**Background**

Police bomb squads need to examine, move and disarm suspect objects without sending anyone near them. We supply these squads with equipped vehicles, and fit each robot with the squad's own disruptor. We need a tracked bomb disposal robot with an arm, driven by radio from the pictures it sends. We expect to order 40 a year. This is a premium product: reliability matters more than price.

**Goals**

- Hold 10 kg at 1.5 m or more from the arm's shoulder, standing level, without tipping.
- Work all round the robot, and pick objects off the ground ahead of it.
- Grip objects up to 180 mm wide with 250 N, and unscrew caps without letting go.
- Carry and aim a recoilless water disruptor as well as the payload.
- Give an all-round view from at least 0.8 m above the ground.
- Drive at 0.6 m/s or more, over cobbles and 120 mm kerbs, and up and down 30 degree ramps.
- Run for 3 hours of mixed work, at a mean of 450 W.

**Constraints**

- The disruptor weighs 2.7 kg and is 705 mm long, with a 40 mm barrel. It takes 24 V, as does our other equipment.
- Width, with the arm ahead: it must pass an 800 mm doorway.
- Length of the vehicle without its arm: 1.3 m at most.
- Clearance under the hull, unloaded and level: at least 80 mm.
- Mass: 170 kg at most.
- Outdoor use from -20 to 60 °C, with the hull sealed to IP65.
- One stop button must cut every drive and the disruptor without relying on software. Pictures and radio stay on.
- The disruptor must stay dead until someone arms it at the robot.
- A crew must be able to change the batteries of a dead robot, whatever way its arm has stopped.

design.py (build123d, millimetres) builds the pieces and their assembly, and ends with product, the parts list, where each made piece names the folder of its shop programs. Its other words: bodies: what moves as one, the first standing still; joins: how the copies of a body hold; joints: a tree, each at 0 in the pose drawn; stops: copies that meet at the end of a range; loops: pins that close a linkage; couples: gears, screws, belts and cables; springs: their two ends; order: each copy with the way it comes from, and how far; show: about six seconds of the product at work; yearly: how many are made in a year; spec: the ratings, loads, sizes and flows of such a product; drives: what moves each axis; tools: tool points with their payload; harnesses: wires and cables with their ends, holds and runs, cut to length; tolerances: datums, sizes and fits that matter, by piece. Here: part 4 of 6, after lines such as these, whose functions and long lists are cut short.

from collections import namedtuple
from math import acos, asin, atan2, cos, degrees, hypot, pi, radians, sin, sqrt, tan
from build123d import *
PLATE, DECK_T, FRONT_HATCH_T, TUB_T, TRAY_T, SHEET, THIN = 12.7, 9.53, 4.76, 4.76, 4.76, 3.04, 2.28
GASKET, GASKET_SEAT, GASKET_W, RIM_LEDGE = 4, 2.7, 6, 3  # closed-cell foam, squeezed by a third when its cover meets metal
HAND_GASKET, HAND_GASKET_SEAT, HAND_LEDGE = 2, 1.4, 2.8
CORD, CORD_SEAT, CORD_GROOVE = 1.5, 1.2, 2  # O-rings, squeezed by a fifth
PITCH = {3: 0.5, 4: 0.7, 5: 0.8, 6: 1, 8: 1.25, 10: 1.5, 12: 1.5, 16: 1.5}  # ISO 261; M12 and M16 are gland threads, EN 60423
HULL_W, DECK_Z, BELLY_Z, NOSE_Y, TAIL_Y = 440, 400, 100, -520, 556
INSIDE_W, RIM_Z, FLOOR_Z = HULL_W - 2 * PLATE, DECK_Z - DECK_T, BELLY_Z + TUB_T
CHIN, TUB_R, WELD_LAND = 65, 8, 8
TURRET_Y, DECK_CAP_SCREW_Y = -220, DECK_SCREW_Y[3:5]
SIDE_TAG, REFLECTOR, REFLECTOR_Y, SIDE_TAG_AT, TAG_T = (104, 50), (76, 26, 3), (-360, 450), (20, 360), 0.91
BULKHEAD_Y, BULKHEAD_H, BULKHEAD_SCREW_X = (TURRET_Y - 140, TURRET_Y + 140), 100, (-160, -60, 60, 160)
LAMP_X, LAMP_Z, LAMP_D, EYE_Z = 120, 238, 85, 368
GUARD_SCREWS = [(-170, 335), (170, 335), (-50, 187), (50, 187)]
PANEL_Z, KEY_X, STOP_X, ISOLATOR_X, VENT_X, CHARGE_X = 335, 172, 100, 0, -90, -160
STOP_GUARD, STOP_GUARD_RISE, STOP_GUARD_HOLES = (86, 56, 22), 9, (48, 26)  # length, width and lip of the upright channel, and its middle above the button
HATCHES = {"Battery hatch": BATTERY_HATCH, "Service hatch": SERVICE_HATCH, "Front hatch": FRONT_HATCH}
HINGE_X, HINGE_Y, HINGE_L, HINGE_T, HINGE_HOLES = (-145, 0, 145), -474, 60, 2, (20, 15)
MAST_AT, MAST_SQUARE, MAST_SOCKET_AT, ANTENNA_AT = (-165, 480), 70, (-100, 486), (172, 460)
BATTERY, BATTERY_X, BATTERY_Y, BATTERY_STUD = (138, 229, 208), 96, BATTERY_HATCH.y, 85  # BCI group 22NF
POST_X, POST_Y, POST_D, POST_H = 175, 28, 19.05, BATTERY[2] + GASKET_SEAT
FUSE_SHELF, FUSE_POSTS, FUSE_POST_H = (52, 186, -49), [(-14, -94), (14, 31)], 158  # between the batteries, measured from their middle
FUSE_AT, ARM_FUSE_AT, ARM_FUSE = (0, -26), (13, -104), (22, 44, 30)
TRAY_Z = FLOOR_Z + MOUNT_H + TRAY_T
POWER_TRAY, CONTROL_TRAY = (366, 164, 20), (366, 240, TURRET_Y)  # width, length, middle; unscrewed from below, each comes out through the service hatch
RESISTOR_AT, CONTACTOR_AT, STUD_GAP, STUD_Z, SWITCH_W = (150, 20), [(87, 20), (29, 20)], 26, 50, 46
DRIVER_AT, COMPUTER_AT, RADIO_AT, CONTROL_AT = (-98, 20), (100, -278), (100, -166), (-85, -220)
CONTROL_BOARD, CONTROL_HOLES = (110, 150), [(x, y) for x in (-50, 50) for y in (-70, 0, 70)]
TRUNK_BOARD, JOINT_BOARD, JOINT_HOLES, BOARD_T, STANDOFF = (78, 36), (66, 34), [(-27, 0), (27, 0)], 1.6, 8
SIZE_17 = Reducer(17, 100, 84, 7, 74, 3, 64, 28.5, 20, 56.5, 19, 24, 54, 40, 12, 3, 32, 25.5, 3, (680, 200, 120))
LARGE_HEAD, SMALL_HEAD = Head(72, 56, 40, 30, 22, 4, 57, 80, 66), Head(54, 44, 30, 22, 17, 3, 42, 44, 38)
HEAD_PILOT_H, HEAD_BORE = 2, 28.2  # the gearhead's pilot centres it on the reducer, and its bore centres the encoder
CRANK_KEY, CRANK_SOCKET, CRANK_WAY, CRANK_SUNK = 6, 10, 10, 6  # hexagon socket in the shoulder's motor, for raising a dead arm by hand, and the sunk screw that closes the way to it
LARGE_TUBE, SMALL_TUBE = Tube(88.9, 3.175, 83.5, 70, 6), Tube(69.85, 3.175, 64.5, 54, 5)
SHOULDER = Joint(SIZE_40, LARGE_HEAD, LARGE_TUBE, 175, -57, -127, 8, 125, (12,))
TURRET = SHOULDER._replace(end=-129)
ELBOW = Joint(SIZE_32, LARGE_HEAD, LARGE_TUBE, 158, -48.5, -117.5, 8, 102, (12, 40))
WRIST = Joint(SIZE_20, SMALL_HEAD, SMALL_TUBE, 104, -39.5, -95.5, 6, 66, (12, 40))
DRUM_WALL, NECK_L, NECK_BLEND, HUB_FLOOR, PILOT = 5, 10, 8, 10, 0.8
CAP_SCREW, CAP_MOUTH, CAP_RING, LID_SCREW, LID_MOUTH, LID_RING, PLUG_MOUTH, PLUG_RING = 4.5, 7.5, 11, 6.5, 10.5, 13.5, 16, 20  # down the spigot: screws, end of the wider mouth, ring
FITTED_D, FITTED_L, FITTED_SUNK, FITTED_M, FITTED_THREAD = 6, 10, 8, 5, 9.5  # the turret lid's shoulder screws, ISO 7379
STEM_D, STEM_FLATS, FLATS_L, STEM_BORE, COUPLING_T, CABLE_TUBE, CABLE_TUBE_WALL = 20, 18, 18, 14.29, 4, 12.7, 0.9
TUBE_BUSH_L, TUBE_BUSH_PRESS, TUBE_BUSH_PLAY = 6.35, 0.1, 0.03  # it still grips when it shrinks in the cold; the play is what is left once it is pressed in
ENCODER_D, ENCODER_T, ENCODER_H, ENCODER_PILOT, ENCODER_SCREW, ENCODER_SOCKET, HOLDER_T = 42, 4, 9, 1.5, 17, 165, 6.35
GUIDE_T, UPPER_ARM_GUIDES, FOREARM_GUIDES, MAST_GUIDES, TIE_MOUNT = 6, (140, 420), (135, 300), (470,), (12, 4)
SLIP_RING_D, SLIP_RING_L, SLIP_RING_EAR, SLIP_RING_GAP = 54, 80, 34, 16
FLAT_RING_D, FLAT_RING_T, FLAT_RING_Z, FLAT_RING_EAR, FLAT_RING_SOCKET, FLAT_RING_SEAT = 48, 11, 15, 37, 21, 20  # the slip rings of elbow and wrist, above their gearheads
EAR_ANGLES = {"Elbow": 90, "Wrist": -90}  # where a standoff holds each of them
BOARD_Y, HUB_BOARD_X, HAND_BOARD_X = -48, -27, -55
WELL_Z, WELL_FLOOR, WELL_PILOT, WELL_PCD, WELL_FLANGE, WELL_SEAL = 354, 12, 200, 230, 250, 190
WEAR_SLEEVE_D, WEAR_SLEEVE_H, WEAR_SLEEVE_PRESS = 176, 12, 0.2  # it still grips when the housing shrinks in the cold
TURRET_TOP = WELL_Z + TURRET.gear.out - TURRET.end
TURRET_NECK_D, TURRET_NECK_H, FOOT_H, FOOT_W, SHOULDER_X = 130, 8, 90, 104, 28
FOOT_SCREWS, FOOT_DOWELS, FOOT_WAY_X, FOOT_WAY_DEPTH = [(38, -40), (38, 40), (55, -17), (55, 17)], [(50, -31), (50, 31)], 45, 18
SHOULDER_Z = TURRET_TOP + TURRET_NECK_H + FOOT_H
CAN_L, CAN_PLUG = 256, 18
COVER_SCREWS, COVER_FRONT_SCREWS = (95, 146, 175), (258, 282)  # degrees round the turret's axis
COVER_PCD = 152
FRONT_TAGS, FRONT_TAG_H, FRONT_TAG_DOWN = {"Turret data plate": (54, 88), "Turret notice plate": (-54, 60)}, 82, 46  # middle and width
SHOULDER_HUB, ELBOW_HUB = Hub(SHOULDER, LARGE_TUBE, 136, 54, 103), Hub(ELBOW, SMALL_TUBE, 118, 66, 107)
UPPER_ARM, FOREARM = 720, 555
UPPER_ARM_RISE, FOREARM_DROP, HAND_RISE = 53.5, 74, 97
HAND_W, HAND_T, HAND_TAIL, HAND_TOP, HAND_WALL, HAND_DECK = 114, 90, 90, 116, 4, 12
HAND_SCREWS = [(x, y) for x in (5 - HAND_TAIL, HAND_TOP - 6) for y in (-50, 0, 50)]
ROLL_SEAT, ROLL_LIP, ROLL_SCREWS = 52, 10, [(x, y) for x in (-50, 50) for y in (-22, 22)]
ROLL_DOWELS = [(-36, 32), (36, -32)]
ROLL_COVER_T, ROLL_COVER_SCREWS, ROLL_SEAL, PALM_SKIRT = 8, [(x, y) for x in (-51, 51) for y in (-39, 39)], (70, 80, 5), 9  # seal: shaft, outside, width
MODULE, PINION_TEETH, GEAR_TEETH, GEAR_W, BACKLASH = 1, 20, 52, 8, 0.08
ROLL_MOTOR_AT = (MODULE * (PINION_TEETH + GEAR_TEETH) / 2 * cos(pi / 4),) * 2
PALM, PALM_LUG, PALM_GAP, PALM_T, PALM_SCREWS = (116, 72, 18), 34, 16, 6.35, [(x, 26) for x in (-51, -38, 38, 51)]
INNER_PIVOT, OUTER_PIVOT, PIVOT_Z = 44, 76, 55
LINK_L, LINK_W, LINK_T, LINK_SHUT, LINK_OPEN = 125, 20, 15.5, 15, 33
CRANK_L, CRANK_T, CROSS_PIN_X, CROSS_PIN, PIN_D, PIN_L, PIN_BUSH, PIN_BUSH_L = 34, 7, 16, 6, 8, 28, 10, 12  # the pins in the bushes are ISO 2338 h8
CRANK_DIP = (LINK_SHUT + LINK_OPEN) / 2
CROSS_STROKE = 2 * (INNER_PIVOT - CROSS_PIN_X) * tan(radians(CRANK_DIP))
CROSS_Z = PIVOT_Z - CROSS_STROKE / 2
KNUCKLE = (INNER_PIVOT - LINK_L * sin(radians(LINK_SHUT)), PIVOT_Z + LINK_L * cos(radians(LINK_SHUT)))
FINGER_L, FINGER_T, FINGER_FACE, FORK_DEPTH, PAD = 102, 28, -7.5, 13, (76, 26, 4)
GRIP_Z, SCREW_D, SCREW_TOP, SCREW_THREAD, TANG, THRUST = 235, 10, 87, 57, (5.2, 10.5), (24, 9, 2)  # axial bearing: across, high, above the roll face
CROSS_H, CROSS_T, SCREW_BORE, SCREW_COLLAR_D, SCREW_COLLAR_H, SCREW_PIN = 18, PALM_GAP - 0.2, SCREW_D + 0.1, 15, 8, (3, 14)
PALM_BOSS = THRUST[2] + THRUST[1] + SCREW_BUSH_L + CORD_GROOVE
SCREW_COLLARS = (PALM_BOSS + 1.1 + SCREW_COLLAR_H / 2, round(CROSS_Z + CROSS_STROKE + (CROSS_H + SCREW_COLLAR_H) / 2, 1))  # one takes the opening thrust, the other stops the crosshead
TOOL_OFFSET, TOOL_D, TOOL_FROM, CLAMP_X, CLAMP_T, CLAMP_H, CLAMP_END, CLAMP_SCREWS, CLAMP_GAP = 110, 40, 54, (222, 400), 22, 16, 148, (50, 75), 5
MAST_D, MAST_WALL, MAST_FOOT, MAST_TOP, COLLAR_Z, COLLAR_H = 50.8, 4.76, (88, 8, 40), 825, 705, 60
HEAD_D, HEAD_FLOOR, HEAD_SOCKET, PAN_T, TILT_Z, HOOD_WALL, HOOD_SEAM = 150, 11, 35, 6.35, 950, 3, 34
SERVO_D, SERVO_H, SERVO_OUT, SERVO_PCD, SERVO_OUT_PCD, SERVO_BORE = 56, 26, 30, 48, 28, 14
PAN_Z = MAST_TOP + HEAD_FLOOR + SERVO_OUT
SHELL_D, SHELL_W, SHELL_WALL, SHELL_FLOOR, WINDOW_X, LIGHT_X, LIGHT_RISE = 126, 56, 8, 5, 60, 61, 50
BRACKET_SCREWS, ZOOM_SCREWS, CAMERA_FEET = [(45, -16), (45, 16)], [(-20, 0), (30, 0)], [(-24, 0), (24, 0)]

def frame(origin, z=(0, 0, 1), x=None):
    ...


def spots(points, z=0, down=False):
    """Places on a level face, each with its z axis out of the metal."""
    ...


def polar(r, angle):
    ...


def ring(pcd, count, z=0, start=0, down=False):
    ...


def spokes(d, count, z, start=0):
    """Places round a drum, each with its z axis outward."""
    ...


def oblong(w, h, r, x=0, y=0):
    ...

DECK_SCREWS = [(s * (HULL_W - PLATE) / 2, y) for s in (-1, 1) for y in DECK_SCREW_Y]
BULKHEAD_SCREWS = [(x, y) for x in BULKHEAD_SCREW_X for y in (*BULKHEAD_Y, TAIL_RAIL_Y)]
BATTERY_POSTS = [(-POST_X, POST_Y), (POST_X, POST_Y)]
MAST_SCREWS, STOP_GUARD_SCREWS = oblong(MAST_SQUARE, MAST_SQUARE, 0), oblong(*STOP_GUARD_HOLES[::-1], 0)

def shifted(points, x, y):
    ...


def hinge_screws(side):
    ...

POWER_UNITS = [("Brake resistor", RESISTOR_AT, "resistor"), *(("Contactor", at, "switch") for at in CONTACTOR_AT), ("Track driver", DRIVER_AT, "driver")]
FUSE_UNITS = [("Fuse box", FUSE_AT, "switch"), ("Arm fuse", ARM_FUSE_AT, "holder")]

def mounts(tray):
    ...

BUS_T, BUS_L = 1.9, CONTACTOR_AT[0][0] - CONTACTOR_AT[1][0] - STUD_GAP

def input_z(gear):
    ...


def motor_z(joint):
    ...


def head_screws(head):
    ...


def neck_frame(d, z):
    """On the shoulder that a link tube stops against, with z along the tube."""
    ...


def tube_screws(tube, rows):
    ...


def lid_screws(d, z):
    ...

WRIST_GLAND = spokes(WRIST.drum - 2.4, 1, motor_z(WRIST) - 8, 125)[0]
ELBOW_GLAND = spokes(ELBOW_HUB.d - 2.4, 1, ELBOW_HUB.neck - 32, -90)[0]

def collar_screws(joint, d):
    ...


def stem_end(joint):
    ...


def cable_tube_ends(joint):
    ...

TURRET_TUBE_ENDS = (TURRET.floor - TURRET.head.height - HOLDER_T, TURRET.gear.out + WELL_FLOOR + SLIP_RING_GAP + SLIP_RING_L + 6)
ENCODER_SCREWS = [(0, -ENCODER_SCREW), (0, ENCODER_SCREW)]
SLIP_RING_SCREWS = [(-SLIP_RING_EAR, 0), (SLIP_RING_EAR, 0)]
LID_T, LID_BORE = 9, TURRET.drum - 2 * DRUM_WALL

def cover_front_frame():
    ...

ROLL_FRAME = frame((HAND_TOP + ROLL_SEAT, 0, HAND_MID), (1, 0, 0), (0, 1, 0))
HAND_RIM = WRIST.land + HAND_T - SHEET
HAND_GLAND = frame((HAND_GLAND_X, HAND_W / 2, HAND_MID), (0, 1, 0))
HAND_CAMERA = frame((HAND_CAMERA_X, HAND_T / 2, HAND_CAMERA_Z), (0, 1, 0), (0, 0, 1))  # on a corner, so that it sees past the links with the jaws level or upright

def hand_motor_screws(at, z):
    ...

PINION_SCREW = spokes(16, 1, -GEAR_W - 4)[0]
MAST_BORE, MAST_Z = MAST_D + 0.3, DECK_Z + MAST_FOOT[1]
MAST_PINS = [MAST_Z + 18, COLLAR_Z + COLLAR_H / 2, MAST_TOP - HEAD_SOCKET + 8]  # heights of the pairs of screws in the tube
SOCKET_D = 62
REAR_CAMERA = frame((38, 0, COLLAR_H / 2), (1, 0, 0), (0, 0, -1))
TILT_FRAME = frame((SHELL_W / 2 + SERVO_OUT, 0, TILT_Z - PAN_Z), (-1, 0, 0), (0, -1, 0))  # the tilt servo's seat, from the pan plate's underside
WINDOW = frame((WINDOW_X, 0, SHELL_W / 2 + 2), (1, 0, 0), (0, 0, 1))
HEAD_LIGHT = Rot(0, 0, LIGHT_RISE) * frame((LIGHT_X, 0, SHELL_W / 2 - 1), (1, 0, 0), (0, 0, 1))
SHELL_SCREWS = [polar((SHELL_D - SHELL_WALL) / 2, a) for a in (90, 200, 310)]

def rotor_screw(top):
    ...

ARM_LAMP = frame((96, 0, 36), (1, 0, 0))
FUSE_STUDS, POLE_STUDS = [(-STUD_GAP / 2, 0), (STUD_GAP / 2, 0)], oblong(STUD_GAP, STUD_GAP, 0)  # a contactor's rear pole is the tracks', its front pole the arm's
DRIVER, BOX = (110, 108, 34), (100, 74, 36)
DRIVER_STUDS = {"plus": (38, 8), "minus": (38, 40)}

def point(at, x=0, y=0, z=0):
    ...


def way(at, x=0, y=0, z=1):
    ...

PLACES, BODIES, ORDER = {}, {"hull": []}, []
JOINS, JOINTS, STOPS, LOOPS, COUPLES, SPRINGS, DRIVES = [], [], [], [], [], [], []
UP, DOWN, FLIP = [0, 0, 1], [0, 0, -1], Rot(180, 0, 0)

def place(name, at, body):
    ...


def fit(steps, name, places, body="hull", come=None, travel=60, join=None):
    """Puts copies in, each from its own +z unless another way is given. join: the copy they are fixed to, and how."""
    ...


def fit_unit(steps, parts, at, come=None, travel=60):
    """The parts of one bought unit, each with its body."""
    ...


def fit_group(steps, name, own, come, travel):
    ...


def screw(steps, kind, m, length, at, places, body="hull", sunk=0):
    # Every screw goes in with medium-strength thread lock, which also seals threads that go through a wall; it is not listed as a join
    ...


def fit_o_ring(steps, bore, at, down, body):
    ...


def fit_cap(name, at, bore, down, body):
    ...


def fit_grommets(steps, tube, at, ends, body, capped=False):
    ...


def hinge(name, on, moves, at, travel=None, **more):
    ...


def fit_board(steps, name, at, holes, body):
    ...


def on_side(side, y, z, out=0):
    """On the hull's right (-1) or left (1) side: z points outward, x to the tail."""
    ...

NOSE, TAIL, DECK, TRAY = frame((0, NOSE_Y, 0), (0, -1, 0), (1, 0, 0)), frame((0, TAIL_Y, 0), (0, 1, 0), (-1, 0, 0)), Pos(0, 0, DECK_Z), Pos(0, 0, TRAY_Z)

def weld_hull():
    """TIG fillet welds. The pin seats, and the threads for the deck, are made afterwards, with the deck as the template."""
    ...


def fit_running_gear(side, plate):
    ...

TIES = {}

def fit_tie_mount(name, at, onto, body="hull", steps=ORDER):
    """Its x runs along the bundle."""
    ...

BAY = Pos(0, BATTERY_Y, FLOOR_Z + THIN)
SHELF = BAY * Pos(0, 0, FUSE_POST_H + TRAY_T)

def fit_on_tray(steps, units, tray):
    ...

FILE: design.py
def fit_equipment():
    for hand, side in (("Right", -1), ("Left", 1)):
        wall = lambda y, z, along=(0, 1, 0): frame((side * INSIDE_W / 2, y, z), (-side, 0, 0), along)
        for name, row in (("leads", [wall(y, 283) for y in (335, 215, 95)]), ("signals", [*(wall(y, 201) for y in (-120, -30, 90, 220, 350)), wall(400, 275, (0, 0, 1))])):
            for k, at in enumerate(row, 1):
                fit_tie_mount(f"{hand.lower()} {name} {k}", at, f"{hand} side plate-1")
    for k, at in enumerate([*(wall(y, 375) for y in (450, 310, 170, 30)), wall(-20, 283, (0, 0, 1))], 1):
        fit_tie_mount(f"charging {k}", at, "Left side plate-1")
    fit_tie_mount("bulkhead", frame((50, BULKHEAD_Y[1] + PLATE / 2, 335), (0, 1, 0), (1, 0, 0)), "Bulkhead-2")
    fit_tie_mount("floor", frame((0, -425, FLOOR_Z), x=(0, 1, 0)), "Tub-1")
    fit_tie_mount("chin", frame((0, NOSE_Y + CHIN / 2, BELLY_Z + CHIN / 2), (0, 1, 1), (0, -1, 1)) * Pos(0, 0, TUB_T), "Tub-1")
    fit_tie_mount("nose", frame((0, NOSE_Y + TUB_T, 200), (0, 1, 0), (0, 0, 1)), "Tub-1")
    for at, parts in [*((NOSE * Pos(s * LAMP_X, LAMP_Z), ["Headlamp", "Headlamp LED ring"]) for s in (-1, 1)), (NOSE * Pos(0, EYE_Z), ["Front camera"]),
                      (TAIL * Pos(VENT_X, PANEL_Z), ["Vent"]), (TAIL * Pos(CHARGE_X, PANEL_Z), ["Charging socket"])]:
        fit_unit(ORDER, [(name, "hull") for name in parts], at, travel=25)
        fit(ORDER, "Nut M16", at * Pos(0, 0, -TUB_T) * FLIP, travel=15)
    fit(ORDER, "Nose guard", NOSE, travel=40)
    screw(ORDER, "Button screw", 4, 10, NOSE, spots(GUARD_SCREWS, TUB_T))
    fit(ORDER, "Stop guard", TAIL * Pos(STOP_X, PANEL_Z + STOP_GUARD_RISE) * Rot(0, 0, 90), travel=20)
    screw(ORDER, "Button screw", 5, 10, TAIL * Pos(STOP_X, PANEL_Z), spots(STOP_GUARD_SCREWS, TUB_T))
    for x, outer, inner in ((STOP_X, "Stop button", "Stop contact block"), (KEY_X, "Key switch", "Key contact block"), (ISOLATOR_X, "Isolator knob", "Isolator block")):
        fit(ORDER, outer, TAIL * Pos(x, PANEL_Z), travel=25)
        fit(ORDER, inner, TAIL * Pos(x, PANEL_Z), come=[0, -1, 0], travel=20)
    for name, tray in (("Power tray", POWER_TRAY), ("Control tray", CONTROL_TRAY)):
        own = []
        fit(ORDER, "Rubber mount", spots(mounts(tray), FLOOR_Z), travel=30)
        screw(ORDER, "Sealing screw", 6, 10, Location(), spots(mounts(tray), BELLY_Z, True))
        fit(own, name, Pos(0, tray[2], TRAY_Z - TRAY_T))
        fit_on_tray(own, POWER_UNITS if tray is POWER_TRAY else [("Computer", COMPUTER_AT, "box"), ("Radio", RADIO_AT, "box")], TRAY)
        if tray is POWER_TRAY:
            x, y = CONTACTOR_AT[1]
            fit(own, "Bus link", [TRAY * Pos(x + (STUD_GAP + BUS_L) / 2, y + s * STUD_GAP / 2, STUD_Z) for s in (-1, 1)], travel=15)
            studs = [p for at in CONTACTOR_AT for p in spots(shifted(POLE_STUDS, *at), STUD_Z)] + spots(shifted(DRIVER_STUDS.values(), *DRIVER_AT), DRIVER[2] + 4)
            fit(own, "Nut M6", [TRAY * at * Pos(0, 0, BUS_T) for at in studs], travel=15)
        else:
            fit_board(own, "Control board", TRAY * Pos(CONTROL_AT), CONTROL_HOLES, "hull")
        fit_group(ORDER, name.lower(), own, UP, 300)
        screw(ORDER, "Button screw", 6, 10, TRAY, spots(mounts(tray)))
    for name, x, y, angle in (("charging 6", 80, -55, 0), ("charging 7", -10, 0, 90), ("branch", -26, 10, 90), ("resistor", 70, 92, 0), ("tray", 0, -48, 0)):
        fit_tie_mount(name, TRAY * Pos(x, y) * Rot(0, 0, angle), "Power tray-1")
    fit_tie_mount("radio", TRAY * Pos(10, -210) * Rot(0, 0, 25), "Control tray-1")
    fit(ORDER, "Battery tray", BAY * Pos(0, 0, -THIN), travel=300)
    for name, posts in (("Battery post", BATTERY_POSTS), ("Fuse post", FUSE_POSTS)):
        fit(ORDER, name, [BAY * p for p in spots(posts)], travel=300)
        screw(ORDER, "Sealing screw", 6, 16, BAY, spots(posts, -THIN - TUB_T, True))
    own = []
    shelf = fit(own, "Fuse shelf", SHELF * Pos(0, 0, -TRAY_T))
    fit_on_tray(own, FUSE_UNITS, SHELF)
    fit(own, "Nut M6", [SHELF * Pos(FUSE_AT) * p for p in spots(FUSE_STUDS, STUD_Z + BUS_T)], travel=15)
    fit_group(ORDER, "fuse shelf", own, UP, 150)
    screw(ORDER, "Button screw", 6, 12, SHELF, spots(FUSE_POSTS))
    flank = SHELF * Pos(ARM_FUSE_AT) * frame((-ARM_FUSE[0] / 2, 10 - ARM_FUSE[1] / 2, ARM_FUSE[2] - 7), (-1, 0, 0), (0, 1, 0))
    fit_tie_mount("feed", flank, "Arm fuse-1")  # holds the main feed clear of the shelf's edge
    for name, x in (("charging 8", -5), ("shelf", -19)):
        fit_tie_mount(name, SHELF * Pos(x, -130) * Rot(0, 0, 90), shelf)


def fit_batteries():
    fit(ORDER, "Battery", [BAY * Pos(s * BATTERY_X, 0) for s in (-1, 1)], travel=320)
    pad = fit(ORDER, "Battery pad", BAY * Pos(0, POST_Y, POST_H - GASKET), travel=100)
    fit(ORDER, "Battery bar", BAY * Pos(0, POST_Y, POST_H), travel=100, join=(pad, "glue"))
    screw(ORDER, "Button screw", 6, 12, BAY, spots(BATTERY_POSTS, POST_H + THIN))
    fit(ORDER, "Nut M8", [BAY * p for p in spots(oblong(2 * BATTERY_X, 2 * BATTERY_STUD, 0), BATTERY[2] + 5 + BUS_T)], travel=15)
    fit_hatch("Battery hatch", 8, {"from": UP, "travel": 300})


def heading(rise):
    return Vector(0, -cos(radians(rise)), sin(radians(rise)))


TURRET_AT = frame((0, TURRET_Y, WELL_Z + TURRET.gear.out), (0, 0, -1), (0, 1, 0))
LID_AT = Pos(0, TURRET_Y, TURRET_TOP)
SHOULDER_AT = frame((SHOULDER_X, TURRET_Y, SHOULDER_Z), (-1, 0, 0), (0, 1, 0))
UPPER_ARM_AT = frame(point(SHOULDER_AT, z=SHOULDER.gear.out), (-1, 0, 0), heading(UPPER_ARM_RISE))
ELBOW_AT = frame((UPPER_ARM_AT * Pos(UPPER_ARM, 0, SHOULDER_HUB.neck + motor_z(ELBOW))).position, (1, 0, 0), -heading(UPPER_ARM_RISE))
FOREARM_AT = frame((ELBOW_AT * Pos(0, 0, ELBOW.gear.out)).position, (1, 0, 0), heading(-FOREARM_DROP))
WRIST_AT = frame((FOREARM_AT * Pos(FOREARM, 0, ELBOW_HUB.neck + motor_z(WRIST))).position, (-1, 0, 0), -heading(-FOREARM_DROP))
HAND_AT = frame((WRIST_AT * Pos(0, 0, WRIST.gear.out)).position, (-1, 0, 0), heading(HAND_RISE))
ROLL_AT = HAND_AT * ROLL_FRAME
GRIPPER_AT = ROLL_AT * Pos(0, 0, SIZE_17.out)
WELL_UNDER = Pos(0, TURRET_Y, WELL_Z - WELL_FLOOR) * FLIP


def fit_reducer(steps, name, gear, at, case_body, output_body):
    """The strain wave unit, whose input is a body that follows the joint."""
    case, output, shaft = fit_unit(steps, [(f"Reducer {gear.size} housing", case_body), (f"Reducer {gear.size} output", output_body[0], at.inverse() * output_body[1] * Pos(0, 0, -gear.out)), (f"Reducer {gear.size} input", f"{name} input")], at)
    hinge(f"{name} input", case_body, f"{name} input", at)
    COUPLES.append({"follows": f"{name} input", "drive": name, "ratio": -gear.ratio, "between": [shaft, output], "unit": True})


def fit_drive(steps, name, joint, at, body, output, coupling_name):
    """Gearmotor through the neck and down onto its pilot, then the reducer, whose coupling enters the gearmotor's sleeve."""
    gear, head, own, rotor = joint.gear, joint.head, [], f"{name} input"
    motor = [place(f"{name.title()} gearmotor{part}", at * Pos(0, 0, joint.floor), on) for part, on in (("", body), (" sleeve", rotor))]
    steps.append({"put": motor, "path": [way(at, z=-HEAD_PILOT_H - 0.2), way(at, 200, 0, 0)]})
    screw(steps, "Cap screw", head.m, head.height + 5, at, spots(head_screws(head), joint.floor - head.height, True), body)
    fit_reducer(own, name, gear, at, body, output)
    stem = fit(own, coupling_name, at, rotor, way(at, z=-1), 20)
    fit(own, "Tube bush", at * Pos(0, 0, stem_end(joint)), rotor, way(at, z=-1), 10, (stem, "press"))
    screw(own, "Cap screw", gear.in_m, 8, at, ring(gear.in_pcd, 6, input_z(gear) - COUPLING_T, 15, True), rotor)
    fit_group(steps, f"{name} reducer", own, way(at), 110)
    screw(steps, "Cap screw", gear.m, {6: 25, 5: 20, 3: 12}[gear.m], at, ring(gear.pcd, 12, gear.flange, 15), body)
    if head is LARGE_HEAD:
        fit_board(steps, "Joint board" if joint is ELBOW else "Trunk board", at * Pos(0, BOARD_Y, joint.floor) * FLIP, JOINT_HOLES, body)
    return motor


def fit_encoder(steps, at, body, tube_body):
    fit_unit(steps, [("Encoder stator", body), ("Encoder rotor", tube_body)], at, travel=110)
    screw(steps, "Cap screw", 3, 10, at, spots(ENCODER_SCREWS, ENCODER_T), body)
    fit(steps, "Set screw", at * rotor_screw(ENCODER_H), tube_body, travel=6)


def head_top(joint, at):
    return at * Pos(0, 0, joint.floor - joint.head.height) * FLIP


FLAT_RINGS = {name: head_top(joint, at * Rot(0, 0, EAR_ANGLES[name])) for name, joint, at in (("Elbow", ELBOW, ELBOW_AT), ("Wrist", WRIST, WRIST_AT))}


def fit_flat_ring(name, joint, body, link):
    """Elbow and wrist are too short for a cable to take their twist."""
    at = FLAT_RINGS[name]
    fit(ORDER, f"{name} standoff", at * Pos(FLAT_RING_EAR, 0, -joint.head.height), body)
    fit_unit(ORDER, [("Flat slip ring stator", body), ("Flat slip ring rotor", link)], at)
    ORDER.append({"put": [place("Set screw", at * rotor_screw(FLAT_RING_Z), link)], "path": [way(at, -18, 0, 0), way(at, z=60)]})
    screw(ORDER, "Cap screw", 3, 6, at, spots([(FLAT_RING_EAR, 0)], FLAT_RING_Z + 2), body)


def fit_output(name, joint, at, body, link, link_at, hub_name, floor=HUB_FLOOR):
    """Seal collar, then the next link's hub. The cable tube is bonded into the hub while its bush holds it true, and comes out with the hub once the set screws on it are slack."""
    gear = joint.gear
    collar = fit(ORDER, f"{name} collar", at, body)
    fit(ORDER, "Set screw M4x12", [at * p for p in collar_screws(joint, gear.body + 24)], body, travel=24)
    fit(ORDER, f"{name} seal", at * Pos(0, 0, gear.out), body, travel=20, join=(collar, "press"))
    hub = fit(ORDER, hub_name, link_at, link, travel=20)
    screw(ORDER, "Cap screw", gear.out_m, 18 if gear.out_m > 5 else 16, link_at, ring(gear.out_pcd, gear.out_n, floor), link)
    tube = fit(ORDER, f"{name} cable tube", at, link, travel=160, join=(hub, "glue"))  # retaining compound
    fit_grommets(ORDER, tube, at, cable_tube_ends(joint), link, name in FLAT_RINGS)
    fit_encoder(ORDER, head_top(joint, at), body, link)
    if name in FLAT_RINGS:
        fit_flat_ring(name, joint, body, link)


def fit_can(at, joint):
    neck = at * neck_frame(joint.drum, motor_z(joint))
    fit(ORDER, "Motor can", neck, "turret", travel=200)
    fit_cap("Can plug", neck * Pos(0, 0, CAN_L), LARGE_TUBE.socket, PLUG_RING, "turret")
    screw(ORDER, "Button screw", 6, 10, neck, tube_screws(LARGE_TUBE, [joint.rows[0], CAN_L - joint.rows[0]]), "turret")
    screw(ORDER, "Sealing screw", CRANK_WAY, 16, neck, spots([(0, 0)], CAN_L + CAN_PLUG - CRANK_SUNK), "turret", CRANK_SUNK)


def fit_guided_tube(name, guide, at, stations, body):
    """The harness is drawn through the open tube; then each slit guide is put round it and pushed in from the free end."""
    tube = fit(ORDER, name, at, body)
    for z in stations:
        fit(ORDER, guide, at * Pos(0, 0, z), body, travel=560 - z, join=(tube, "press"))
    return tube


def fit_tube(name, hub_name, hub, at, guides):
    neck = at * neck_frame(hub.d, hub.neck)
    tube = fit_guided_tube(name, f"{name} cable guide", neck, [x - hub.d / 2 - NECK_L for x in guides], name.lower())
    JOINS.append([tube, f"{hub_name}-1", "glue"])  # epoxy; the far end is only screwed, so that its drive comes off
    screw(ORDER, "Button screw", hub.tube.m, 2 * hub.tube.m - 2, neck, tube_screws(hub.tube, ELBOW.rows), name.lower())
    return tube


def fit_joint(name, joint, at, body, output):
    """A joint's housing with its drive, built on the bench and pushed into the link tube."""
    neck, own = at * neck_frame(joint.drum, motor_z(joint)), []
    fit(own, f"{name.title()} housing", at, body)
    motor = fit_drive(own, name, joint, at, body, output, f"{name.title()} coupling")
    fit_group(ORDER, f"{name} drive", own, way(neck, z=-1), 150)
    screw(ORDER, "Button screw", joint.tube.m, 2 * joint.tube.m - 2, neck, tube_screws(joint.tube, joint.rows), body)
    return motor


def fit_deck_and_turret():
    own, drive, well_at = [], [], Pos(0, TURRET_Y, WELL_Z)
    hinge("turret", "hull", "turret", well_at, [-205, 205])
    deck = fit(own, "Deck", DECK * Pos(0, 0, -DECK_T))
    for name, hatch in HATCHES.items():
        fit(own, f"{name} gasket", DECK * Pos(0, hatch.opening_y, -GASKET_SEAT), travel=20, join=(deck, "glue"))
    well = fit(own, "Turret well", well_at, come=DOWN)
    screw(own, "Sealing screw", 8, 20, DECK * Pos(0, TURRET_Y), ring(WELL_PCD, 12, 0, 15))
    fit(own, "Turret seal", DECK * Pos(0, TURRET_Y, -8), travel=20, join=(well, "press"))
    fit(own, "Tube bush", WELL_UNDER * Pos(0, 0, -2 - TUBE_BUSH_L), travel=12, join=(well, "press"))
    housing = fit(drive, "Turret housing", TURRET_AT, "turret")
    fit(drive, "Wear sleeve", DECK * Pos(0, TURRET_Y, 1 - WEAR_SLEEVE_H), "turret", DOWN, 30, (housing, "press"))
    motor = fit_drive(drive, "turret", TURRET, TURRET_AT, "turret", ("hull", well_at * FLIP), "Shoulder coupling")
    holder_at = head_top(TURRET, TURRET_AT)
    holder = fit(drive, "Tube holder", holder_at, "turret")
    tube = fit(drive, "Turret cable tube", TURRET_AT, "turret", UP, 265, (holder, "glue"))  # retaining compound
    fit_grommets(drive, tube, TURRET_AT, TURRET_TUBE_ENDS, "turret")
    fit_group(own, "turret drive", drive, UP, 185)
    screw(own, "Cap screw", 6, 20, WELL_UNDER, ring(TURRET.gear.out_pcd, 12))
    screw(own, "Cap screw", 3, 12, holder_at, spots(ENCODER_SCREWS, HOLDER_T), "turret")
    fit_tie_mount("well", WELL_UNDER * Rot(0, 0, ENCODER_SOCKET) * Pos(70, 0), well, steps=own)
    fit_encoder(own, WELL_UNDER, "hull", "turret")
    fit(own, "Slip ring standoff", [WELL_UNDER * p for p in spots(SLIP_RING_SCREWS)], travel=10)
    fit_unit(own, [("Slip ring stator", "hull"), ("Slip ring rotor", "turret")], WELL_UNDER * Pos(0, 0, SLIP_RING_GAP), travel=95)
    fit(own, "Set screw", WELL_UNDER * rotor_screw(SLIP_RING_GAP + SLIP_RING_L + 6), "turret", travel=10)
    screw(own, "Cap screw", 3, 6, WELL_UNDER, spots(SLIP_RING_SCREWS, SLIP_RING_GAP + 2))
    fit(ORDER, "Deck gasket", Pos(0, 0, RIM_Z - GASKET_SEAT), travel=20, join=("Tub-1", "glue"))
    fit_group(ORDER, "deck", own, UP, 185)
    for kind in ("Button screw", "Cap screw"):
        screw(ORDER, kind, 5, 20, DECK, spots([(x, y) for x, y in DECK_SCREWS if (y in DECK_CAP_SCREW_Y) == (kind == "Cap screw")]))
    screw(ORDER, "Sealing screw", 6, 20, DECK, spots(BULKHEAD_SCREWS))
    fit_can(TURRET_AT, TURRET)
    DRIVES.append({"joint": "turret", "by": motor, "rated": 200, "peak": 400, "speed": 9.4, "brake": True})


def fit_arm():
    own = []
    housing = fit(own, "Shoulder housing", SHOULDER_AT, "turret")
    fit(own, "Dowel 6x16", [LID_AT * p for p in spots(FOOT_DOWELS, TURRET_NECK_H - 8)], "turret", DOWN, 20, (housing, "press"))
    fit(own, "Turret lid", LID_AT, "turret", DOWN, 30)
    fit_o_ring(own, LID_BORE, LID_AT, LID_RING, "turret")
    screw(own, "Cap screw", 8, 30, LID_AT, spots(FOOT_SCREWS, -LID_T, True), "turret")
    fit_group(ORDER, "shoulder housing", own, UP, 40)
    fit(ORDER, "Shoulder screw", [LID_AT * p for p in lid_screws(TURRET.drum - 2 * FITTED_SUNK, -LID_SCREW)], "turret", travel=20)
    ORDER.append({"put": [place("Turret cover", LID_AT, "turret")], "path": [[0, 280, 5], [0, 0, 300]]})
    front = fit(ORDER, "Turret front", LID_AT, "turret", [0, -1, 0], 80)
    for name, (x, _) in FRONT_TAGS.items():
        fit(ORDER, name, LID_AT * cover_front_frame() * Pos(x, FRONT_TAG_DOWN, THIN), "turret", travel=10, join=(front, "glue"))
    screw(ORDER, "Button screw", 4, 10, LID_AT, spots([polar(COVER_PCD / 2, a) for a in COVER_SCREWS + COVER_FRONT_SCREWS], THIN), "turret")

    fold_angle, wrist_angle = UPPER_ARM_RISE + FOREARM_DROP, HAND_RISE + FOREARM_DROP
    # The arm and the head have no hard stops: the controller keeps their ranges, and keeps the arm off the hull and the mast
    hinge("shoulder", "turret", "upper arm", SHOULDER_AT, [-25 - UPPER_ARM_RISE, 180 - UPPER_ARM_RISE])
    hinge("elbow", "upper arm", "forearm", ELBOW_AT, [-110 - fold_angle, 160 - fold_angle])
    hinge("wrist", "forearm", "hand", WRIST_AT, [-120 - wrist_angle, 175 - wrist_angle])
    motor = fit_drive(ORDER, "shoulder", SHOULDER, SHOULDER_AT, "turret", ("upper arm", UPPER_ARM_AT), "Shoulder coupling")
    DRIVES.append({"joint": "shoulder", "by": motor, "rated": 520, "peak": 800, "speed": 9.4, "brake": True})
    fit_can(SHOULDER_AT, SHOULDER)
    fit_output("Shoulder", SHOULDER, SHOULDER_AT, "turret", "upper arm", UPPER_ARM_AT, "Shoulder hub")
    fit_tube("Upper arm", "Shoulder hub", SHOULDER_HUB, UPPER_ARM_AT, UPPER_ARM_GUIDES)
    motor = fit_joint("elbow", ELBOW, ELBOW_AT, "upper arm", ("forearm", FOREARM_AT))
    DRIVES.append({"joint": "elbow", "by": motor, "rated": 210, "peak": 370, "speed": 9.4, "brake": True})
    fit_output("Elbow", ELBOW, ELBOW_AT, "upper arm", "forearm", FOREARM_AT, "Elbow hub")
    fit_board(ORDER, "Joint board", FOREARM_AT * Pos(HUB_BOARD_X, 0, HUB_FLOOR) * Rot(0, 0, 90), JOINT_HOLES, "forearm")
    fit_tools(fit_tube("Forearm", "Elbow hub", ELBOW_HUB, FOREARM_AT, FOREARM_GUIDES))
    motor = fit_joint("wrist", WRIST, WRIST_AT, "forearm", ("hand", HAND_AT))
    DRIVES.append({"joint": "wrist", "by": motor, "rated": 60, "peak": 115, "speed": 7.2, "brake": True})
    fit_output("Wrist", WRIST, WRIST_AT, "forearm", "hand", HAND_AT, "Hand body", HUB_FLOOR + 1)
    fit(ORDER, "Cable gland", [FOREARM_AT * ELBOW_GLAND, WRIST_AT * WRIST_GLAND], "forearm", travel=12)


def fit_hand():
    gear, own, deck = SIZE_17, [], ROLL_AT * Pos(0, 0, -ROLL_SEAT - HAND_DECK)
    fit_board(ORDER, "Joint board", HAND_AT * Pos(HAND_BOARD_X, 0, HUB_FLOOR + 1) * Rot(0, 0, 90), JOINT_HOLES, "hand")
    fit(ORDER, "Cable gland", HAND_AT * HAND_GLAND, "hand", travel=12)
    motors = []
    for name, body, at, turn in (("Gripper motor", "lead screw", (0, 0), 0), ("Roll motor", "roll pinion", ROLL_MOTOR_AT, -45)):
        motors.append([place(name, deck * Pos(at), "hand"), place(f"{name} shaft", deck * Pos(at) * Rot(0, 0, turn), body)])
        ORDER.append({"put": motors[-1], "path": [way(HAND_AT, -32, 0, 0), way(HAND_AT, z=80)]})
        screw(ORDER, "Cap screw", 3, 16, ROLL_AT, hand_motor_screws(at, -ROLL_SEAT), "hand")
    pinion_at = ROLL_AT * Pos(*ROLL_MOTOR_AT, input_z(gear)) * Rot(0, 0, -45)
    pinion = fit(ORDER, "Roll pinion", pinion_at, "roll pinion", travel=25)
    fit(ORDER, "Set screw", pinion_at * PINION_SCREW * Pos(0, 0, -0.5), "roll pinion", travel=8)
    hinge("roll", "hand", "gripper", GRIPPER_AT)
    fit(ORDER, "Dowel 6x16", [ROLL_AT * p for p in spots(ROLL_DOWELS, -ROLL_SEAT - 8)], "hand", travel=20, join=("Hand body-1", "press"))
    fit(ORDER, "Roll housing", ROLL_AT, "hand", travel=30)
    screw(ORDER, "Cap screw", 4, 35, ROLL_AT, spots(ROLL_SCREWS, 28.5 - ROLL_SEAT), "hand", 40)
    fit_reducer(own, "roll", gear, ROLL_AT, "hand", ("gripper", GRIPPER_AT))
    fit(own, "Tail bush", ROLL_AT * Pos(0, 0, input_z(gear) + 3), "roll input", way(ROLL_AT, z=-1), 20, ("Reducer 17 input-1", "press"))
    wheel = fit(own, "Roll gear", ROLL_AT * Pos(0, 0, input_z(gear)), "roll input", way(ROLL_AT, z=-1), 15)
    screw(own, "Cap screw", 3, 12, ROLL_AT, ring(gear.in_pcd, 6, input_z(gear) - GEAR_W, 15, True), "roll input")
    fit_group(ORDER, "roll reducer", own, way(ROLL_AT), 70)
    screw(ORDER, "Cap screw", 3, 12, ROLL_AT, ring(gear.pcd, 12, gear.flange, 15), "hand")
    cover = fit(ORDER, "Roll cover", ROLL_AT * Pos(0, 0, ROLL_LIP), "hand", travel=20)
    screw(ORDER, "Button screw", 3, 14, ROLL_AT, spots(ROLL_COVER_SCREWS, ROLL_LIP + ROLL_COVER_T), "hand")
    fit(ORDER, "Roll seal", ROLL_AT * Pos(0, 0, ROLL_LIP + ROLL_COVER_T - ROLL_SEAL[2]), "hand", travel=20, join=(cover, "press"))
    hinge("roll pinion", "hand", "roll pinion", pinion_at)
    COUPLES.append({"follows": "roll pinion", "drive": "roll input", "ratio": -GEAR_TEETH / PINION_TEETH, "between": [pinion, wheel]})
    fit(ORDER, "Hand camera", ROLL_AT * HAND_CAMERA, "hand", travel=20)
    screw(ORDER, "Cap screw", 4, 8, ROLL_AT * HAND_CAMERA, spots(CAMERA_FEET, 3), "hand")
    DRIVES.append({"joint": "roll", "by": motors[1], "rated": 30, "peak": 54, "speed": 28, "brake": True})
    DRIVES.append({"joint": "grip", "by": motors[0], "rated": 3, "peak": 4.5, "speed": 600, "brake": True, "with": "roll"})


GRIP_TURN = round(360 * CROSS_STROKE / PITCH[SCREW_D])


def fit_screw_collar(steps, z, spindle):
    at = GRIPPER_AT * Pos(0, 0, z)
    collar = fit(steps, "Screw collar", at, "lead screw", travel=SCREW_TOP + SCREW_COLLAR_H - z)
    fit(steps, "Dowel 3x14", at * frame((0, -SCREW_PIN[1] / 2, 0), (0, 1, 0)), "lead screw", travel=20, join=(spindle, "press"))
    return collar


def fit_gripper():
    at, own = GRIPPER_AT, []
    spindle = fit(own, "Lead screw", at, "lead screw")
    fit_unit(own, [("Thrust bearing housing ring", "gripper"), ("Thrust bearing shaft ring", "lead screw")], at * Pos(0, 0, THRUST[2]), travel=90)
    palm = fit(own, "Palm", at, "gripper", travel=100)
    fit(own, "Screw bush", at * Pos(0, 0, THRUST[2] + THRUST[1]), "gripper", travel=80, join=(palm, "press"))
    fit_o_ring(own, SCREW_D + 2 * CORD_SEAT, at * FLIP, PALM_BOSS - CORD_GROOVE / 2, "gripper")
    fit(own, "Thrust washer", at * Pos(0, 0, PALM_BOSS), "gripper", travel=75)
    fit_screw_collar(own, SCREW_COLLARS[0], spindle)
    fit_group(ORDER, "palm", own, way(at), 75)
    screw(ORDER, "Cap screw", 3, 16, at, ring(SIZE_17.out_pcd, SIZE_17.out_n, 12), "gripper")
    own, across = [], Plane.XZ.location
    nut = fit(own, "Crosshead", at * Pos(0, 0, CROSS_Z), "crosshead")
    fit(own, "Fork roller", [at * across * Pos(s * CROSS_PIN_X, CROSS_Z) for s in (-1, 1)], "crosshead", way(at), 20)
    fit(own, "Dowel 6x14", [at * across * Pos(s * CROSS_PIN_X, CROSS_Z, -7) for s in (-1, 1)], "crosshead", travel=20, join=(nut, "press"))
    fit_group(ORDER, "crosshead", own, way(at), 55)
    STOPS.append({"joint": "crosshead", "at": round(CROSS_STROKE, 2), "between": [nut, fit_screw_collar(ORDER, SCREW_COLLARS[1], spindle)]})
    hinge("grip", "gripper", "lead screw", at * FLIP, [0, GRIP_TURN])
    JOINTS.append({"name": "crosshead", "type": "slide", "on": "gripper", "moves": "crosshead", "at": point(at, z=CROSS_Z), "axis": way(at), "range": [0, round(CROSS_STROKE, 2)]})
    COUPLES.append({"follows": "crosshead", "drive": "grip", "ratio": PITCH[SCREW_D] / 360, "between": [nut, spindle]})
    sides = {"rear": at * across, "front": at * Rot(0, 0, 180) * across}
    knuckles = [KNUCKLE, (KNUCKLE[0] + OUTER_PIVOT - INNER_PIVOT, KNUCKLE[1])]
    for side, plane in sides.items():
        for name, x in (("Crank link", INNER_PIVOT), ("Outer link", OUTER_PIVOT)):
            own, body, link_at = [], f"{side} {name.lower()}", plane * Pos(x, PIVOT_Z) * Rot(0, 0, LINK_SHUT)
            link = fit(own, name, link_at, body)
            fit(own, "Link bush", [link_at * Pos(0, y, -PIN_BUSH_L / 2) for y in (0, LINK_L)], body, travel=20, join=(link, "press"))
            fit_group(ORDER, body, own, way(plane, *polar(1, CRANK_DIP), 0), 60)
            hinge(body, "gripper", body, link_at * FLIP)
        LOOPS.append({"between": [f"{side} crank link", "crosshead"], "type": "slot", "at": point(plane, CROSS_PIN_X, CROSS_Z), "axis": way(plane), "along": way(plane, *polar(1, CRANK_DIP), 0)})
    plane = max(sides.values(), key=lambda p: Vector(way(p)).dot(Vector(way(HAND_AT))))
    plates = [fit(ORDER, name, plane * Pos(0, 0, s * (PALM_GAP + PALM_T) / 2), "gripper", way(plane, z=s), 20) for name, s in (("Tapped palm plate", -1), ("Palm plate", 1))]
    screw(ORDER, "Button screw", 5, 30, plane, spots(PALM_SCREWS, PALM_GAP / 2 + PALM_T), "gripper")
    for side, plane in sides.items():
        for pin in fit(ORDER, "Dowel 8x28", [plane * Pos(x, PIVOT_Z, -PIN_L / 2) for x in (INNER_PIVOT, OUTER_PIVOT)], "gripper", way(HAND_AT), 35):
            JOINS.extend([pin, plate, "press"] for plate in plates)
        own, body, finger_at = [], f"{side} finger", plane * Pos(KNUCKLE)
        finger = fit(own, "Finger", finger_at, body)
        fit(own, "Finger pad", finger_at * frame((FINGER_FACE, FINGER_L - PAD[0] / 2, 0), (-1, 0, 0), (0, 1, 0)), body, travel=10, join=(finger, "glue"))
        fit_group(ORDER, body, own, way(plane, 1, 0, 0), 70)
        fit(ORDER, "Dowel 8x28", [plane * p for p in spots(knuckles, -PIN_L / 2)], body, way(HAND_AT), 35, (finger, "press"))
        hinge(body, f"{side} crank link", body, finger_at)
        LOOPS.append({"between": [body, f"{side} outer link"], "at": point(plane, *knuckles[1]), "axis": way(plane)})


FOREARM_AXIS = FOREARM_AT * Pos(0, 0, ELBOW_HUB.neck)
TOOL_AT = FOREARM_AXIS * frame((TOOL_FROM, -TOOL_OFFSET, 0), (1, 0, 0), (0, 1, 0))
ARM_CAMERA_AT = FOREARM_AXIS * frame((CLAMP_X[0], -CLAMP_END, 0), (0, -1, 0), (1, 0, 0))


def fit_tools(forearm):
    places = [FOREARM_AXIS * frame((x, 0, 0), (-1, 0, 0), (0, -1, 0)) for x in CLAMP_X]
    clamps = [fit(ORDER, "Tool clamp", at, "forearm", way(TOOL_AT), 300) for at in places]
    tool = fit(ORDER, "Disruptor", TOOL_AT, "forearm", way(TOOL_AT, z=-1), 600)
    JOINS.extend([clamp, held, "clamp"] for clamp in clamps for held in (forearm, tool))
    for clamp, at in zip(clamps, places):
        screw(ORDER, "Cap screw", 6, 30, at, [frame((x, CLAMP_H, 0), (0, 1, 0)) for x in CLAMP_SCREWS], "forearm")
        fit_tie_mount(clamp, at * frame((sum(CLAMP_SCREWS) / 2, CLAMP_H, 0), (0, 1, 0), (0, 0, 1)), clamp, "forearm")
    fit_unit(ORDER, [("Arm camera", "forearm"), ("Arm camera LED ring", "forearm", ARM_LAMP)], ARM_CAMERA_AT, travel=30)
    screw(ORDER, "Cap screw", 4, 10, ARM_CAMERA_AT, spots([(0, -CLAMP_H / 2), (0, CLAMP_H / 2)], 4), "forearm")


MAST = Pos(MAST_AT) * Rot(0, 0, 90)
PAN_AT = Pos(*MAST_AT, PAN_Z)
SHELL_AT = PAN_AT * TILT_FRAME * Pos(0, 0, SERVO_OUT)


def fit_servo(steps, name, on, moves, output, travel, speed):
    servo = fit_unit(steps, [("Head servo", on), ("Head servo output", moves)], output * Pos(0, 0, -SERVO_OUT))
    screw(steps, "Cap screw", 3, 30, output, ring(SERVO_PCD, 4, SERVO_H - SERVO_OUT, 45), on)
    hinge(name, on, moves, output, [-travel, travel])
    DRIVES.append({"joint": name, "by": servo, "rated": 2, "peak": 3, "speed": speed})

def fit_mast():
    own, lid = [], SHELL_AT * Pos(0, 0, SHELL_W - SHEET)
    fit(ORDER, "Mast gasket", DECK * MAST * Pos(0, 0, -GASKET_SEAT), join=("Deck-1", "glue"))
    foot = fit(ORDER, "Mast foot", DECK * MAST)
    screw(ORDER, "Cap screw", 6, 16, DECK * MAST, spots(MAST_SCREWS, MAST_FOOT[1]))
    fit(ORDER, "Cable gland", MAST * Pos(0, 0, MAST_Z))
    tube = fit_guided_tube("Mast tube", "Mast cable guide", MAST * Pos(0, 0, MAST_Z), [z - MAST_Z for z in MAST_GUIDES], "hull")
    JOINS.append([tube, foot, "glue"])  # epoxy, which also keeps the rain out
    fit(ORDER, "Mast collar", MAST * Pos(0, 0, COLLAR_Z), travel=150)
    base = fit(own, "Head base", MAST * Pos(0, 0, MAST_TOP))
    fit(own, "Mast gasket", MAST * Pos(0, 0, MAST_TOP + HEAD_FLOOR - GASKET_SEAT), join=(base, "glue"))
    fit_servo(own, "pan", "hull", "camera head", PAN_AT, 185, 60)
    fit_group(ORDER, "pan drive", own, UP, 60)
    screw(ORDER, "Button screw", 4, 10, MAST, [p for z in MAST_PINS for p in spokes(SOCKET_D, 2, z, 90)])
    fit(ORDER, "Rear camera", MAST * Pos(0, 0, COLLAR_Z) * REAR_CAMERA)
    screw(ORDER, "Cap screw", 4, 8, MAST * Pos(0, 0, COLLAR_Z) * REAR_CAMERA, spots(CAMERA_FEET, 3))
    plate = fit(ORDER, "Pan plate", PAN_AT, "camera head")
    screw(ORDER, "Cap screw", 3, 12, PAN_AT, ring(SERVO_OUT_PCD, 4, PAN_T, 45), "camera head")
    fit(ORDER, "Pan cable guide", PAN_AT * Pos(0, 0, PAN_T / 2), "camera head", travel=10, join=(plate, "press"))  # its slit is filled with silicone
    fit_tie_mount("pan", PAN_AT * Pos(28, 0, PAN_T), plate, "camera head")
    fit(ORDER, "Tilt bracket", PAN_AT, "camera head")
    screw(ORDER, "Button screw", 4, 12, PAN_AT, spots(BRACKET_SCREWS, PAN_T + 6), "camera head")
    fit_servo(ORDER, "tilt", "camera head", "camera", SHELL_AT, 90, 40)
    shell = fit(ORDER, "Camera shell", SHELL_AT, "camera")
    screw(ORDER, "Cap screw", 3, 12, SHELL_AT, ring(SERVO_OUT_PCD, 4, SHELL_FLOOR, 45), "camera")
    fit(ORDER, "Tilt cable guide", SHELL_AT * Pos(0, 0, GUIDE_T / 2), "camera", travel=10, join=(shell, "press"))  # its slit is filled with silicone
    fit_tie_mount("camera", SHELL_AT * frame((0, 30, SHELL_FLOOR), x=(0, 1, 0)), shell, "camera")
    fit(ORDER, "Camera window", SHELL_AT * WINDOW, "camera", travel=15, join=(shell, "glue"))
    fit(ORDER, "Head light", SHELL_AT * HEAD_LIGHT, "camera", travel=15, join=(shell, "glue"))
    fit(ORDER, "Zoom camera", lid, "camera")
    fit(ORDER, "Camera lid", lid, "camera", travel=10)
    screw(ORDER, "Button screw", 3, 8, lid, spots(ZOOM_SCREWS + SHELL_SCREWS, SHEET), "camera")
    fit_unit(ORDER, [(name, "hull") for name in ("Antenna base", "Antenna spring", "Antenna")], DECK * Pos(ANTENNA_AT), travel=20)
    fit_unit(ORDER, [("Deck socket", "hull"), ("Deck plug", "hull")], DECK * Pos(MAST_SOCKET_AT), travel=20)


def close_up():
    for name, at, d, body in (("Shoulder cap", SHOULDER_AT * Pos(0, 0, SHOULDER.end) * FLIP, SHOULDER.drum, "turret"), ("Shoulder hub cap", UPPER_ARM_AT * Pos(0, 0, SHOULDER_HUB.end), SHOULDER_HUB.d, "upper arm"),
                              ("Elbow cap", ELBOW_AT * Pos(0, 0, ELBOW.end) * FLIP, ELBOW.drum, "upper arm"), ("Elbow hub cap", FOREARM_AT * Pos(0, 0, ELBOW_HUB.end), ELBOW_HUB.d, "forearm"),
                              ("Wrist cap", WRIST_AT * Pos(0, 0, WRIST.end) * FLIP, WRIST.drum, "forearm")):
        fit_cap(name, at, d - 2 * DRUM_WALL, CAP_RING, body)
        screw(ORDER, "Button screw", 4, 10, at, spokes(d, 3, -CAP_SCREW, 60), body)
    fit(ORDER, "Hand gasket", HAND_AT * Pos(0, 0, HAND_RIM - HAND_GASKET_SEAT), "hand", travel=20, join=("Hand body-1", "glue"))
    fit(ORDER, "Hand cover", HAND_AT * Pos(0, 0, HAND_RIM), "hand", travel=20)
    screw(ORDER, "Button screw", 3, 8, HAND_AT, spots(HAND_SCREWS, HAND_RIM + SHEET), "hand")
    fit(ORDER, "Head hood", PAN_AT, "camera head", travel=160)
    screw(ORDER, "Button screw", 3, 8, PAN_AT, spokes(HEAD_D, 3, PAN_T / 2, 90), "camera head")


def fit_hatch(name, length, way_out):
    hatch = HATCHES[name]
    ORDER.append({"put": [place(name, DECK * Pos(0, hatch.y), "hull")], **way_out})
    for spot in spots(hatch.screws, hatch.t):
        screw(ORDER, "Button screw", 4, length, DECK * Pos(0, hatch.y), [spot])


def close_hull():
    """The service hatch lies free once the turret faces aft; without power, the turret's cover is slid back from its screws and it is drawn out sideways."""
    fit_hatch("Service hatch", 8, {"path": [[0, 0, 6], [HULL_W, 0, 0]]})
    fit_hatch("Front hatch", 10, {"from": UP, "travel": 60})
    for x in HINGE_X:
        fit_unit(ORDER, [("Hinge deck leaf", "hull"), ("Hinge hatch leaf", "hull")], DECK * Pos(x, HINGE_Y), travel=20)
    for side, z in ((-1, 0), (1, FRONT_HATCH_T)):
        screw(ORDER, "Button screw", 4, 6, DECK, spots(hinge_screws(side), z + HINGE_T))
    for hand, side in (("Right", -1), ("Left", 1)):
        fit(ORDER, "Reflector", [on_side(side, y, SIDE_TAG_AT[1]) for y in REFLECTOR_Y], travel=10, join=(f"{hand} side plate-1", "glue"))
    fit(ORDER, "Hull data plate", on_side(-1, *SIDE_TAG_AT), travel=10, join=("Right side plate-1", "glue"))


for side, plate in zip((-1, 1), weld_hull()):
    fit_running_gear(side, plate)
fit_equipment()
fit_deck_and_turret()
fit_mast()
close_hull()
fit_arm()
fit_hand()
fit_gripper()
close_up()
fit_batteries()


# ================================================================ wiring
# The nets of each plug, from pin 1 onward
TRUNK, BUS = (f"{rail * pins}+12V_ARM CANH VIDEO_ARM VIDEO_HAND {'GND ' * pins}+24V_TOOL CANL RET_ARM RET_HAND" for rail, pins in (("+24V_ARM ", 6), ("+24V_BUS ", 3)))
MOTOR, LARGE_MOTOR, AUX, SERVO = "+24V_MOTOR GND CANH CANL", "+24V_MOTOR +24V_MOTOR CANH GND GND CANL", "+12V_AUX GND CANH CANL", "+24V_HEAD GND CANH_HEAD CANL_HEAD"
EYES = {name: f"+12V_{rail} GND VIDEO_{name} RET_{name}" for name, rail in (("ARM", "AUX"), ("HAND", "AUX"), ("REAR", "REAR"), ("MAST", "MAST"), ("FRONT", "FRONT"))}
HEADLAMP, MAST_LIGHT, ZOOM = "+12V_LAMP LAMPS", "+12V_MAST LAMPS", "ZOOM_A ZOOM_B"
TRUNK_PLUGS = {"J1": TRUNK, "J2": TRUNK, "J3": LARGE_MOTOR, "J4": BUS, "J5": AUX}
JOINT_PLUGS = {"J1": BUS, "J2": BUS, "J3": MOTOR, "J4": MOTOR, "J5": AUX, "J6": "+24V_TOOL GND CANH CANL", "J7": f"{EYES['ARM']} {EYES['HAND']}"}
CONTROL_PLUGS = {"J1": "+24V COIL1 COIL2 GND LOW1 LOW2", "J2": "GND_ARM +24V_ARM", "J3": TRUNK.replace("GND", "GND_ARM"), "J4": "STOP COIL1 STOP COIL2",
                 "J5": "COIL1 LOW1 COIL2 LOW2 CANH CANL GND_CAN +24V_BRAKES", "J6": "+12V_ENC GND CANH CANL",
                 "J7": "+24V_PC GND CANH CANL CANH_HEAD CANL_HEAD " + " ".join(f"VIDEO_{name} RET_{name}" for name in EYES) + f" {ZOOM}", "J8": f"{EYES['FRONT']} {HEADLAMP} {HEADLAMP}",
                 "J9": EYES["REAR"], "J10": f"{SERVO} {SERVO} {EYES['MAST']} {ZOOM} {MAST_LIGHT}", "J11": "+24V_KEY +24V_TOOL", "J12": "+24V_RADIO GND"}
MOTOR_AMPS = {"Turret": 4.9, "Shoulder": 9.8, "Elbow": 4.9, "Wrist": 2, "Roll": 2, "Gripper": 2}  # at full power, 85 % efficient
ARM_AMPS = sum(MOTOR_AMPS.values())
# Rails
#   +24V       two 12.8 V batteries in series through the isolator. Main fuse 80 A, one pole of both contactors, track driver (2 x 30 A).
#   CHARGE     20 A from an outside charger, through the tail socket and the fuse box's 25 A branch, with the isolator on.
#   +24V_ARM   30 A arm fuse and the other pole of both contactors, for 25.6 A with all six motors at full power. Control board J2, J3, slip ring, both trunk boards; 15 A to each of their motors.
#   +24V_BUS   15 A fuse on the shoulder's trunk board, for 10.9 A; then from joint board to joint board, with 7 A to their motors.
#   +24V_HEAD  1 A from +24V_ARM: pan and tilt servos.
#   +24V_TOOL  1 A from +24V_ARM through the arming key (J11), on a wire of its own to the disruptor. With the key out or the stop pressed, the tool is dead.
#   VIN        7.5 A branch of the fuse box, control board J1; it stays on after a stop. Safety controller by its own converter; computer 2 A, radio 1 A, stop circuit and track brakes 2.5 A.
#   +12V       5 A converter on VIN, with a fuse for each outlet: arm 2 A, headlamps 2 A, mast 0.75 A, turret encoder and each hull camera 0.5 A.
#   GND        The returns meet only on the track driver's minus. The arm's (GND_ARM) crosses the control board on copper of its own, and 100 ohm keep current out of the driver's CAN ground.
# Drivers and inputs
#   Track motors, their brakes and encoders: track driver, by the track harnesses.
#   Turret, shoulder, elbow, wrist, roll and gripper motors and their brakes: CAN drivers in the motors, on J3 of the trunk boards and J3 and J4 of the joint boards.
#   Output encoders: CAN, on J5 of these boards; the turret's on J6 of the control board.
#   This CAN bus is one twisted pair from the control board to the hand, with 120 ohm at both ends (JP1 is closed on the hand's board only).
#   Pan and tilt servos: a second CAN bus (J10), which they terminate, with the computer between them. Each camera has a coaxial line of its own to the computer.
#   Zoom and focus of the mast camera: RS-485 from the computer, on a twisted pair through J7 and J10.
#   Stop button: each of its two contacts feeds one contactor's coil (J4, J1) and one safe-torque-off input of the track driver (J5); the first also feeds the track brakes' coils.
#   So a stop takes the torque away, closes all brakes by their springs and parts the arm and the tool from the track driver, without any software.
#   What the tracks feed back while the batteries are cut off or full goes into the brake resistor, from 30 V.
HARNESSES = []
COLOURS = {"+24V": "red", "+12V": "orange", "GND": "black", "CANH": "yellow", "CANL": "green", "RET": "grey", "VIDEO": "white", "COIL": "violet", "STOP": "brown", "": "blue"}
TWISTED_PAIR = "2x0.09 twisted pair PTFE flex robot cable, 120 ohm", 1.7
PAIRS = {("CANH", "CANL"): TWISTED_PAIR, ("ZOOM_A", "ZOOM_B"): TWISTED_PAIR, ("VIDEO", "RET"): ("micro coax 75 ohm PTFE flex robot cable", 1.4)}
BATTERY_AMPS = 75
TRAYS_IN, BATTERIES_IN = TIES["shelf"][0], f"Nut M8-{len(PLACES['Nut M8'])}"
ALONG_THE_SIDE = ["t1", 91, "t2", 121, "t3", 131, "t4", 131, "t5", 102, "t6"]


def colour(net):
    return next(name for start, name in COLOURS.items() if net.startswith(start))


def harness(name, after, ends, runs, lines, **holds):
    HARNESSES.append({"name": name, "after": after, "ends": ends, "holds": holds, "runs": runs,
                      "wires": [line for line in lines if isinstance(line, list)], "cables": [line for line in lines if isinstance(line, dict)]})


def plug(board, ref, **more):
    """board: 0 is the control board; 1 to 5 are the arm's boards, from the turret to the hand."""
    return {"board": ("Control board-1", "Trunk board-1", "Trunk board-2", "Joint board-1", "Joint board-2", "Joint board-3")[board], "ref": ref, **more}


def end(copy, by, at, place, out, **more):
    return {"on": copy, "by": by, "at": point(at, *place), "out": way(at, *out), **more}


def tie(name, bundle):
    copy, at = TIES[name]
    return {"tie": copy, "at": point(at, z=TIE_MOUNT[1] + bundle / 2), "along": way(at, 1, 0, 0)}


def ties(row, bundle):
    return {f"t{name.split()[-1]}": tie(name, bundle) for name in TIES if name.startswith(row)}


def held(copy, at):
    return {"by": copy, "at": point(at), "along": way(at)}


def guides(name, axis, stations):
    return {f"g{k}": {**held(f"{name} cable guide-{k}", axis * Pos(0, 0, z)), "after": f"{name} cable guide-{k}"} for k, z in enumerate(stations, 1)}


def via(at, *points):
    return [point(at, *p) for p in points]


def covered(cover, *run):
    return {"via": list(run), "cover": cover}


def wires(a, b, nets, power="AWG24", amps=0.3, signal="AWG26", first=1, signal_amps=0.1):
    """From pin first at a to pin 1 at b: a twisted pair for CAN and for the zoom, a coaxial line for each picture, and a fine-stranded wire for every other net."""
    nets, lines = nets.split(), []
    for (start, mate), (kind, d) in PAIRS.items():
        for net in [net for net in nets if net.startswith(start)]:
            pins = [nets.index(name) for name in (net, net.replace(start, mate))]
            lines.append({"kind": kind, "d": d, "from": a, "to": b, "cores": [[nets[k], str(first + k), str(k + 1), colour(nets[k]), 0.1] for k in pins]})
            nets = ["-" if k in pins else name for k, name in enumerate(nets)]
    heavy = lambda net: net[0] == "+" or net in ("GND", "GND_ARM", "LAMPS")
    size = lambda net: ("AWG22", 0.8) if net in ("+12V_ARM", "+24V_TOOL") and power == "AWG20" else (power, round(amps, 2)) if heavy(net) else (signal, signal_amps)
    return lines + [[net, f"{a}.{first + k}", f"{b}.{k + 1}", f"{size(net)[0]} PTFE flex {colour(net)}", size(net)[1]] for k, net in enumerate(nets) if net != "-"]


def bus(a, b, motor, spare=(), ground="GND"):
    """It feeds this motor and all beyond it. spare: nets that have ended before."""
    nets, beyond = TRUNK if motor in ("Turret", "Shoulder") else BUS, list(MOTOR_AMPS.values())[list(MOTOR_AMPS).index(motor):]
    return wires(a, b, " ".join("-" if net in spare else net for net in nets.replace("GND", ground).split()), "AWG20", sum(beyond) / nets.count("GND"))


def cable(a, b, nets, jacket="black", first=1):
    return [{"kind": f"4x0.14 {jacket} screened robot cable, twisted pairs", "d": 5, "from": a, "to": b, "cores": [[net, str(first + k), str(k + 1), colour(net), 0.4] for k, net in enumerate(nets.split())]}]
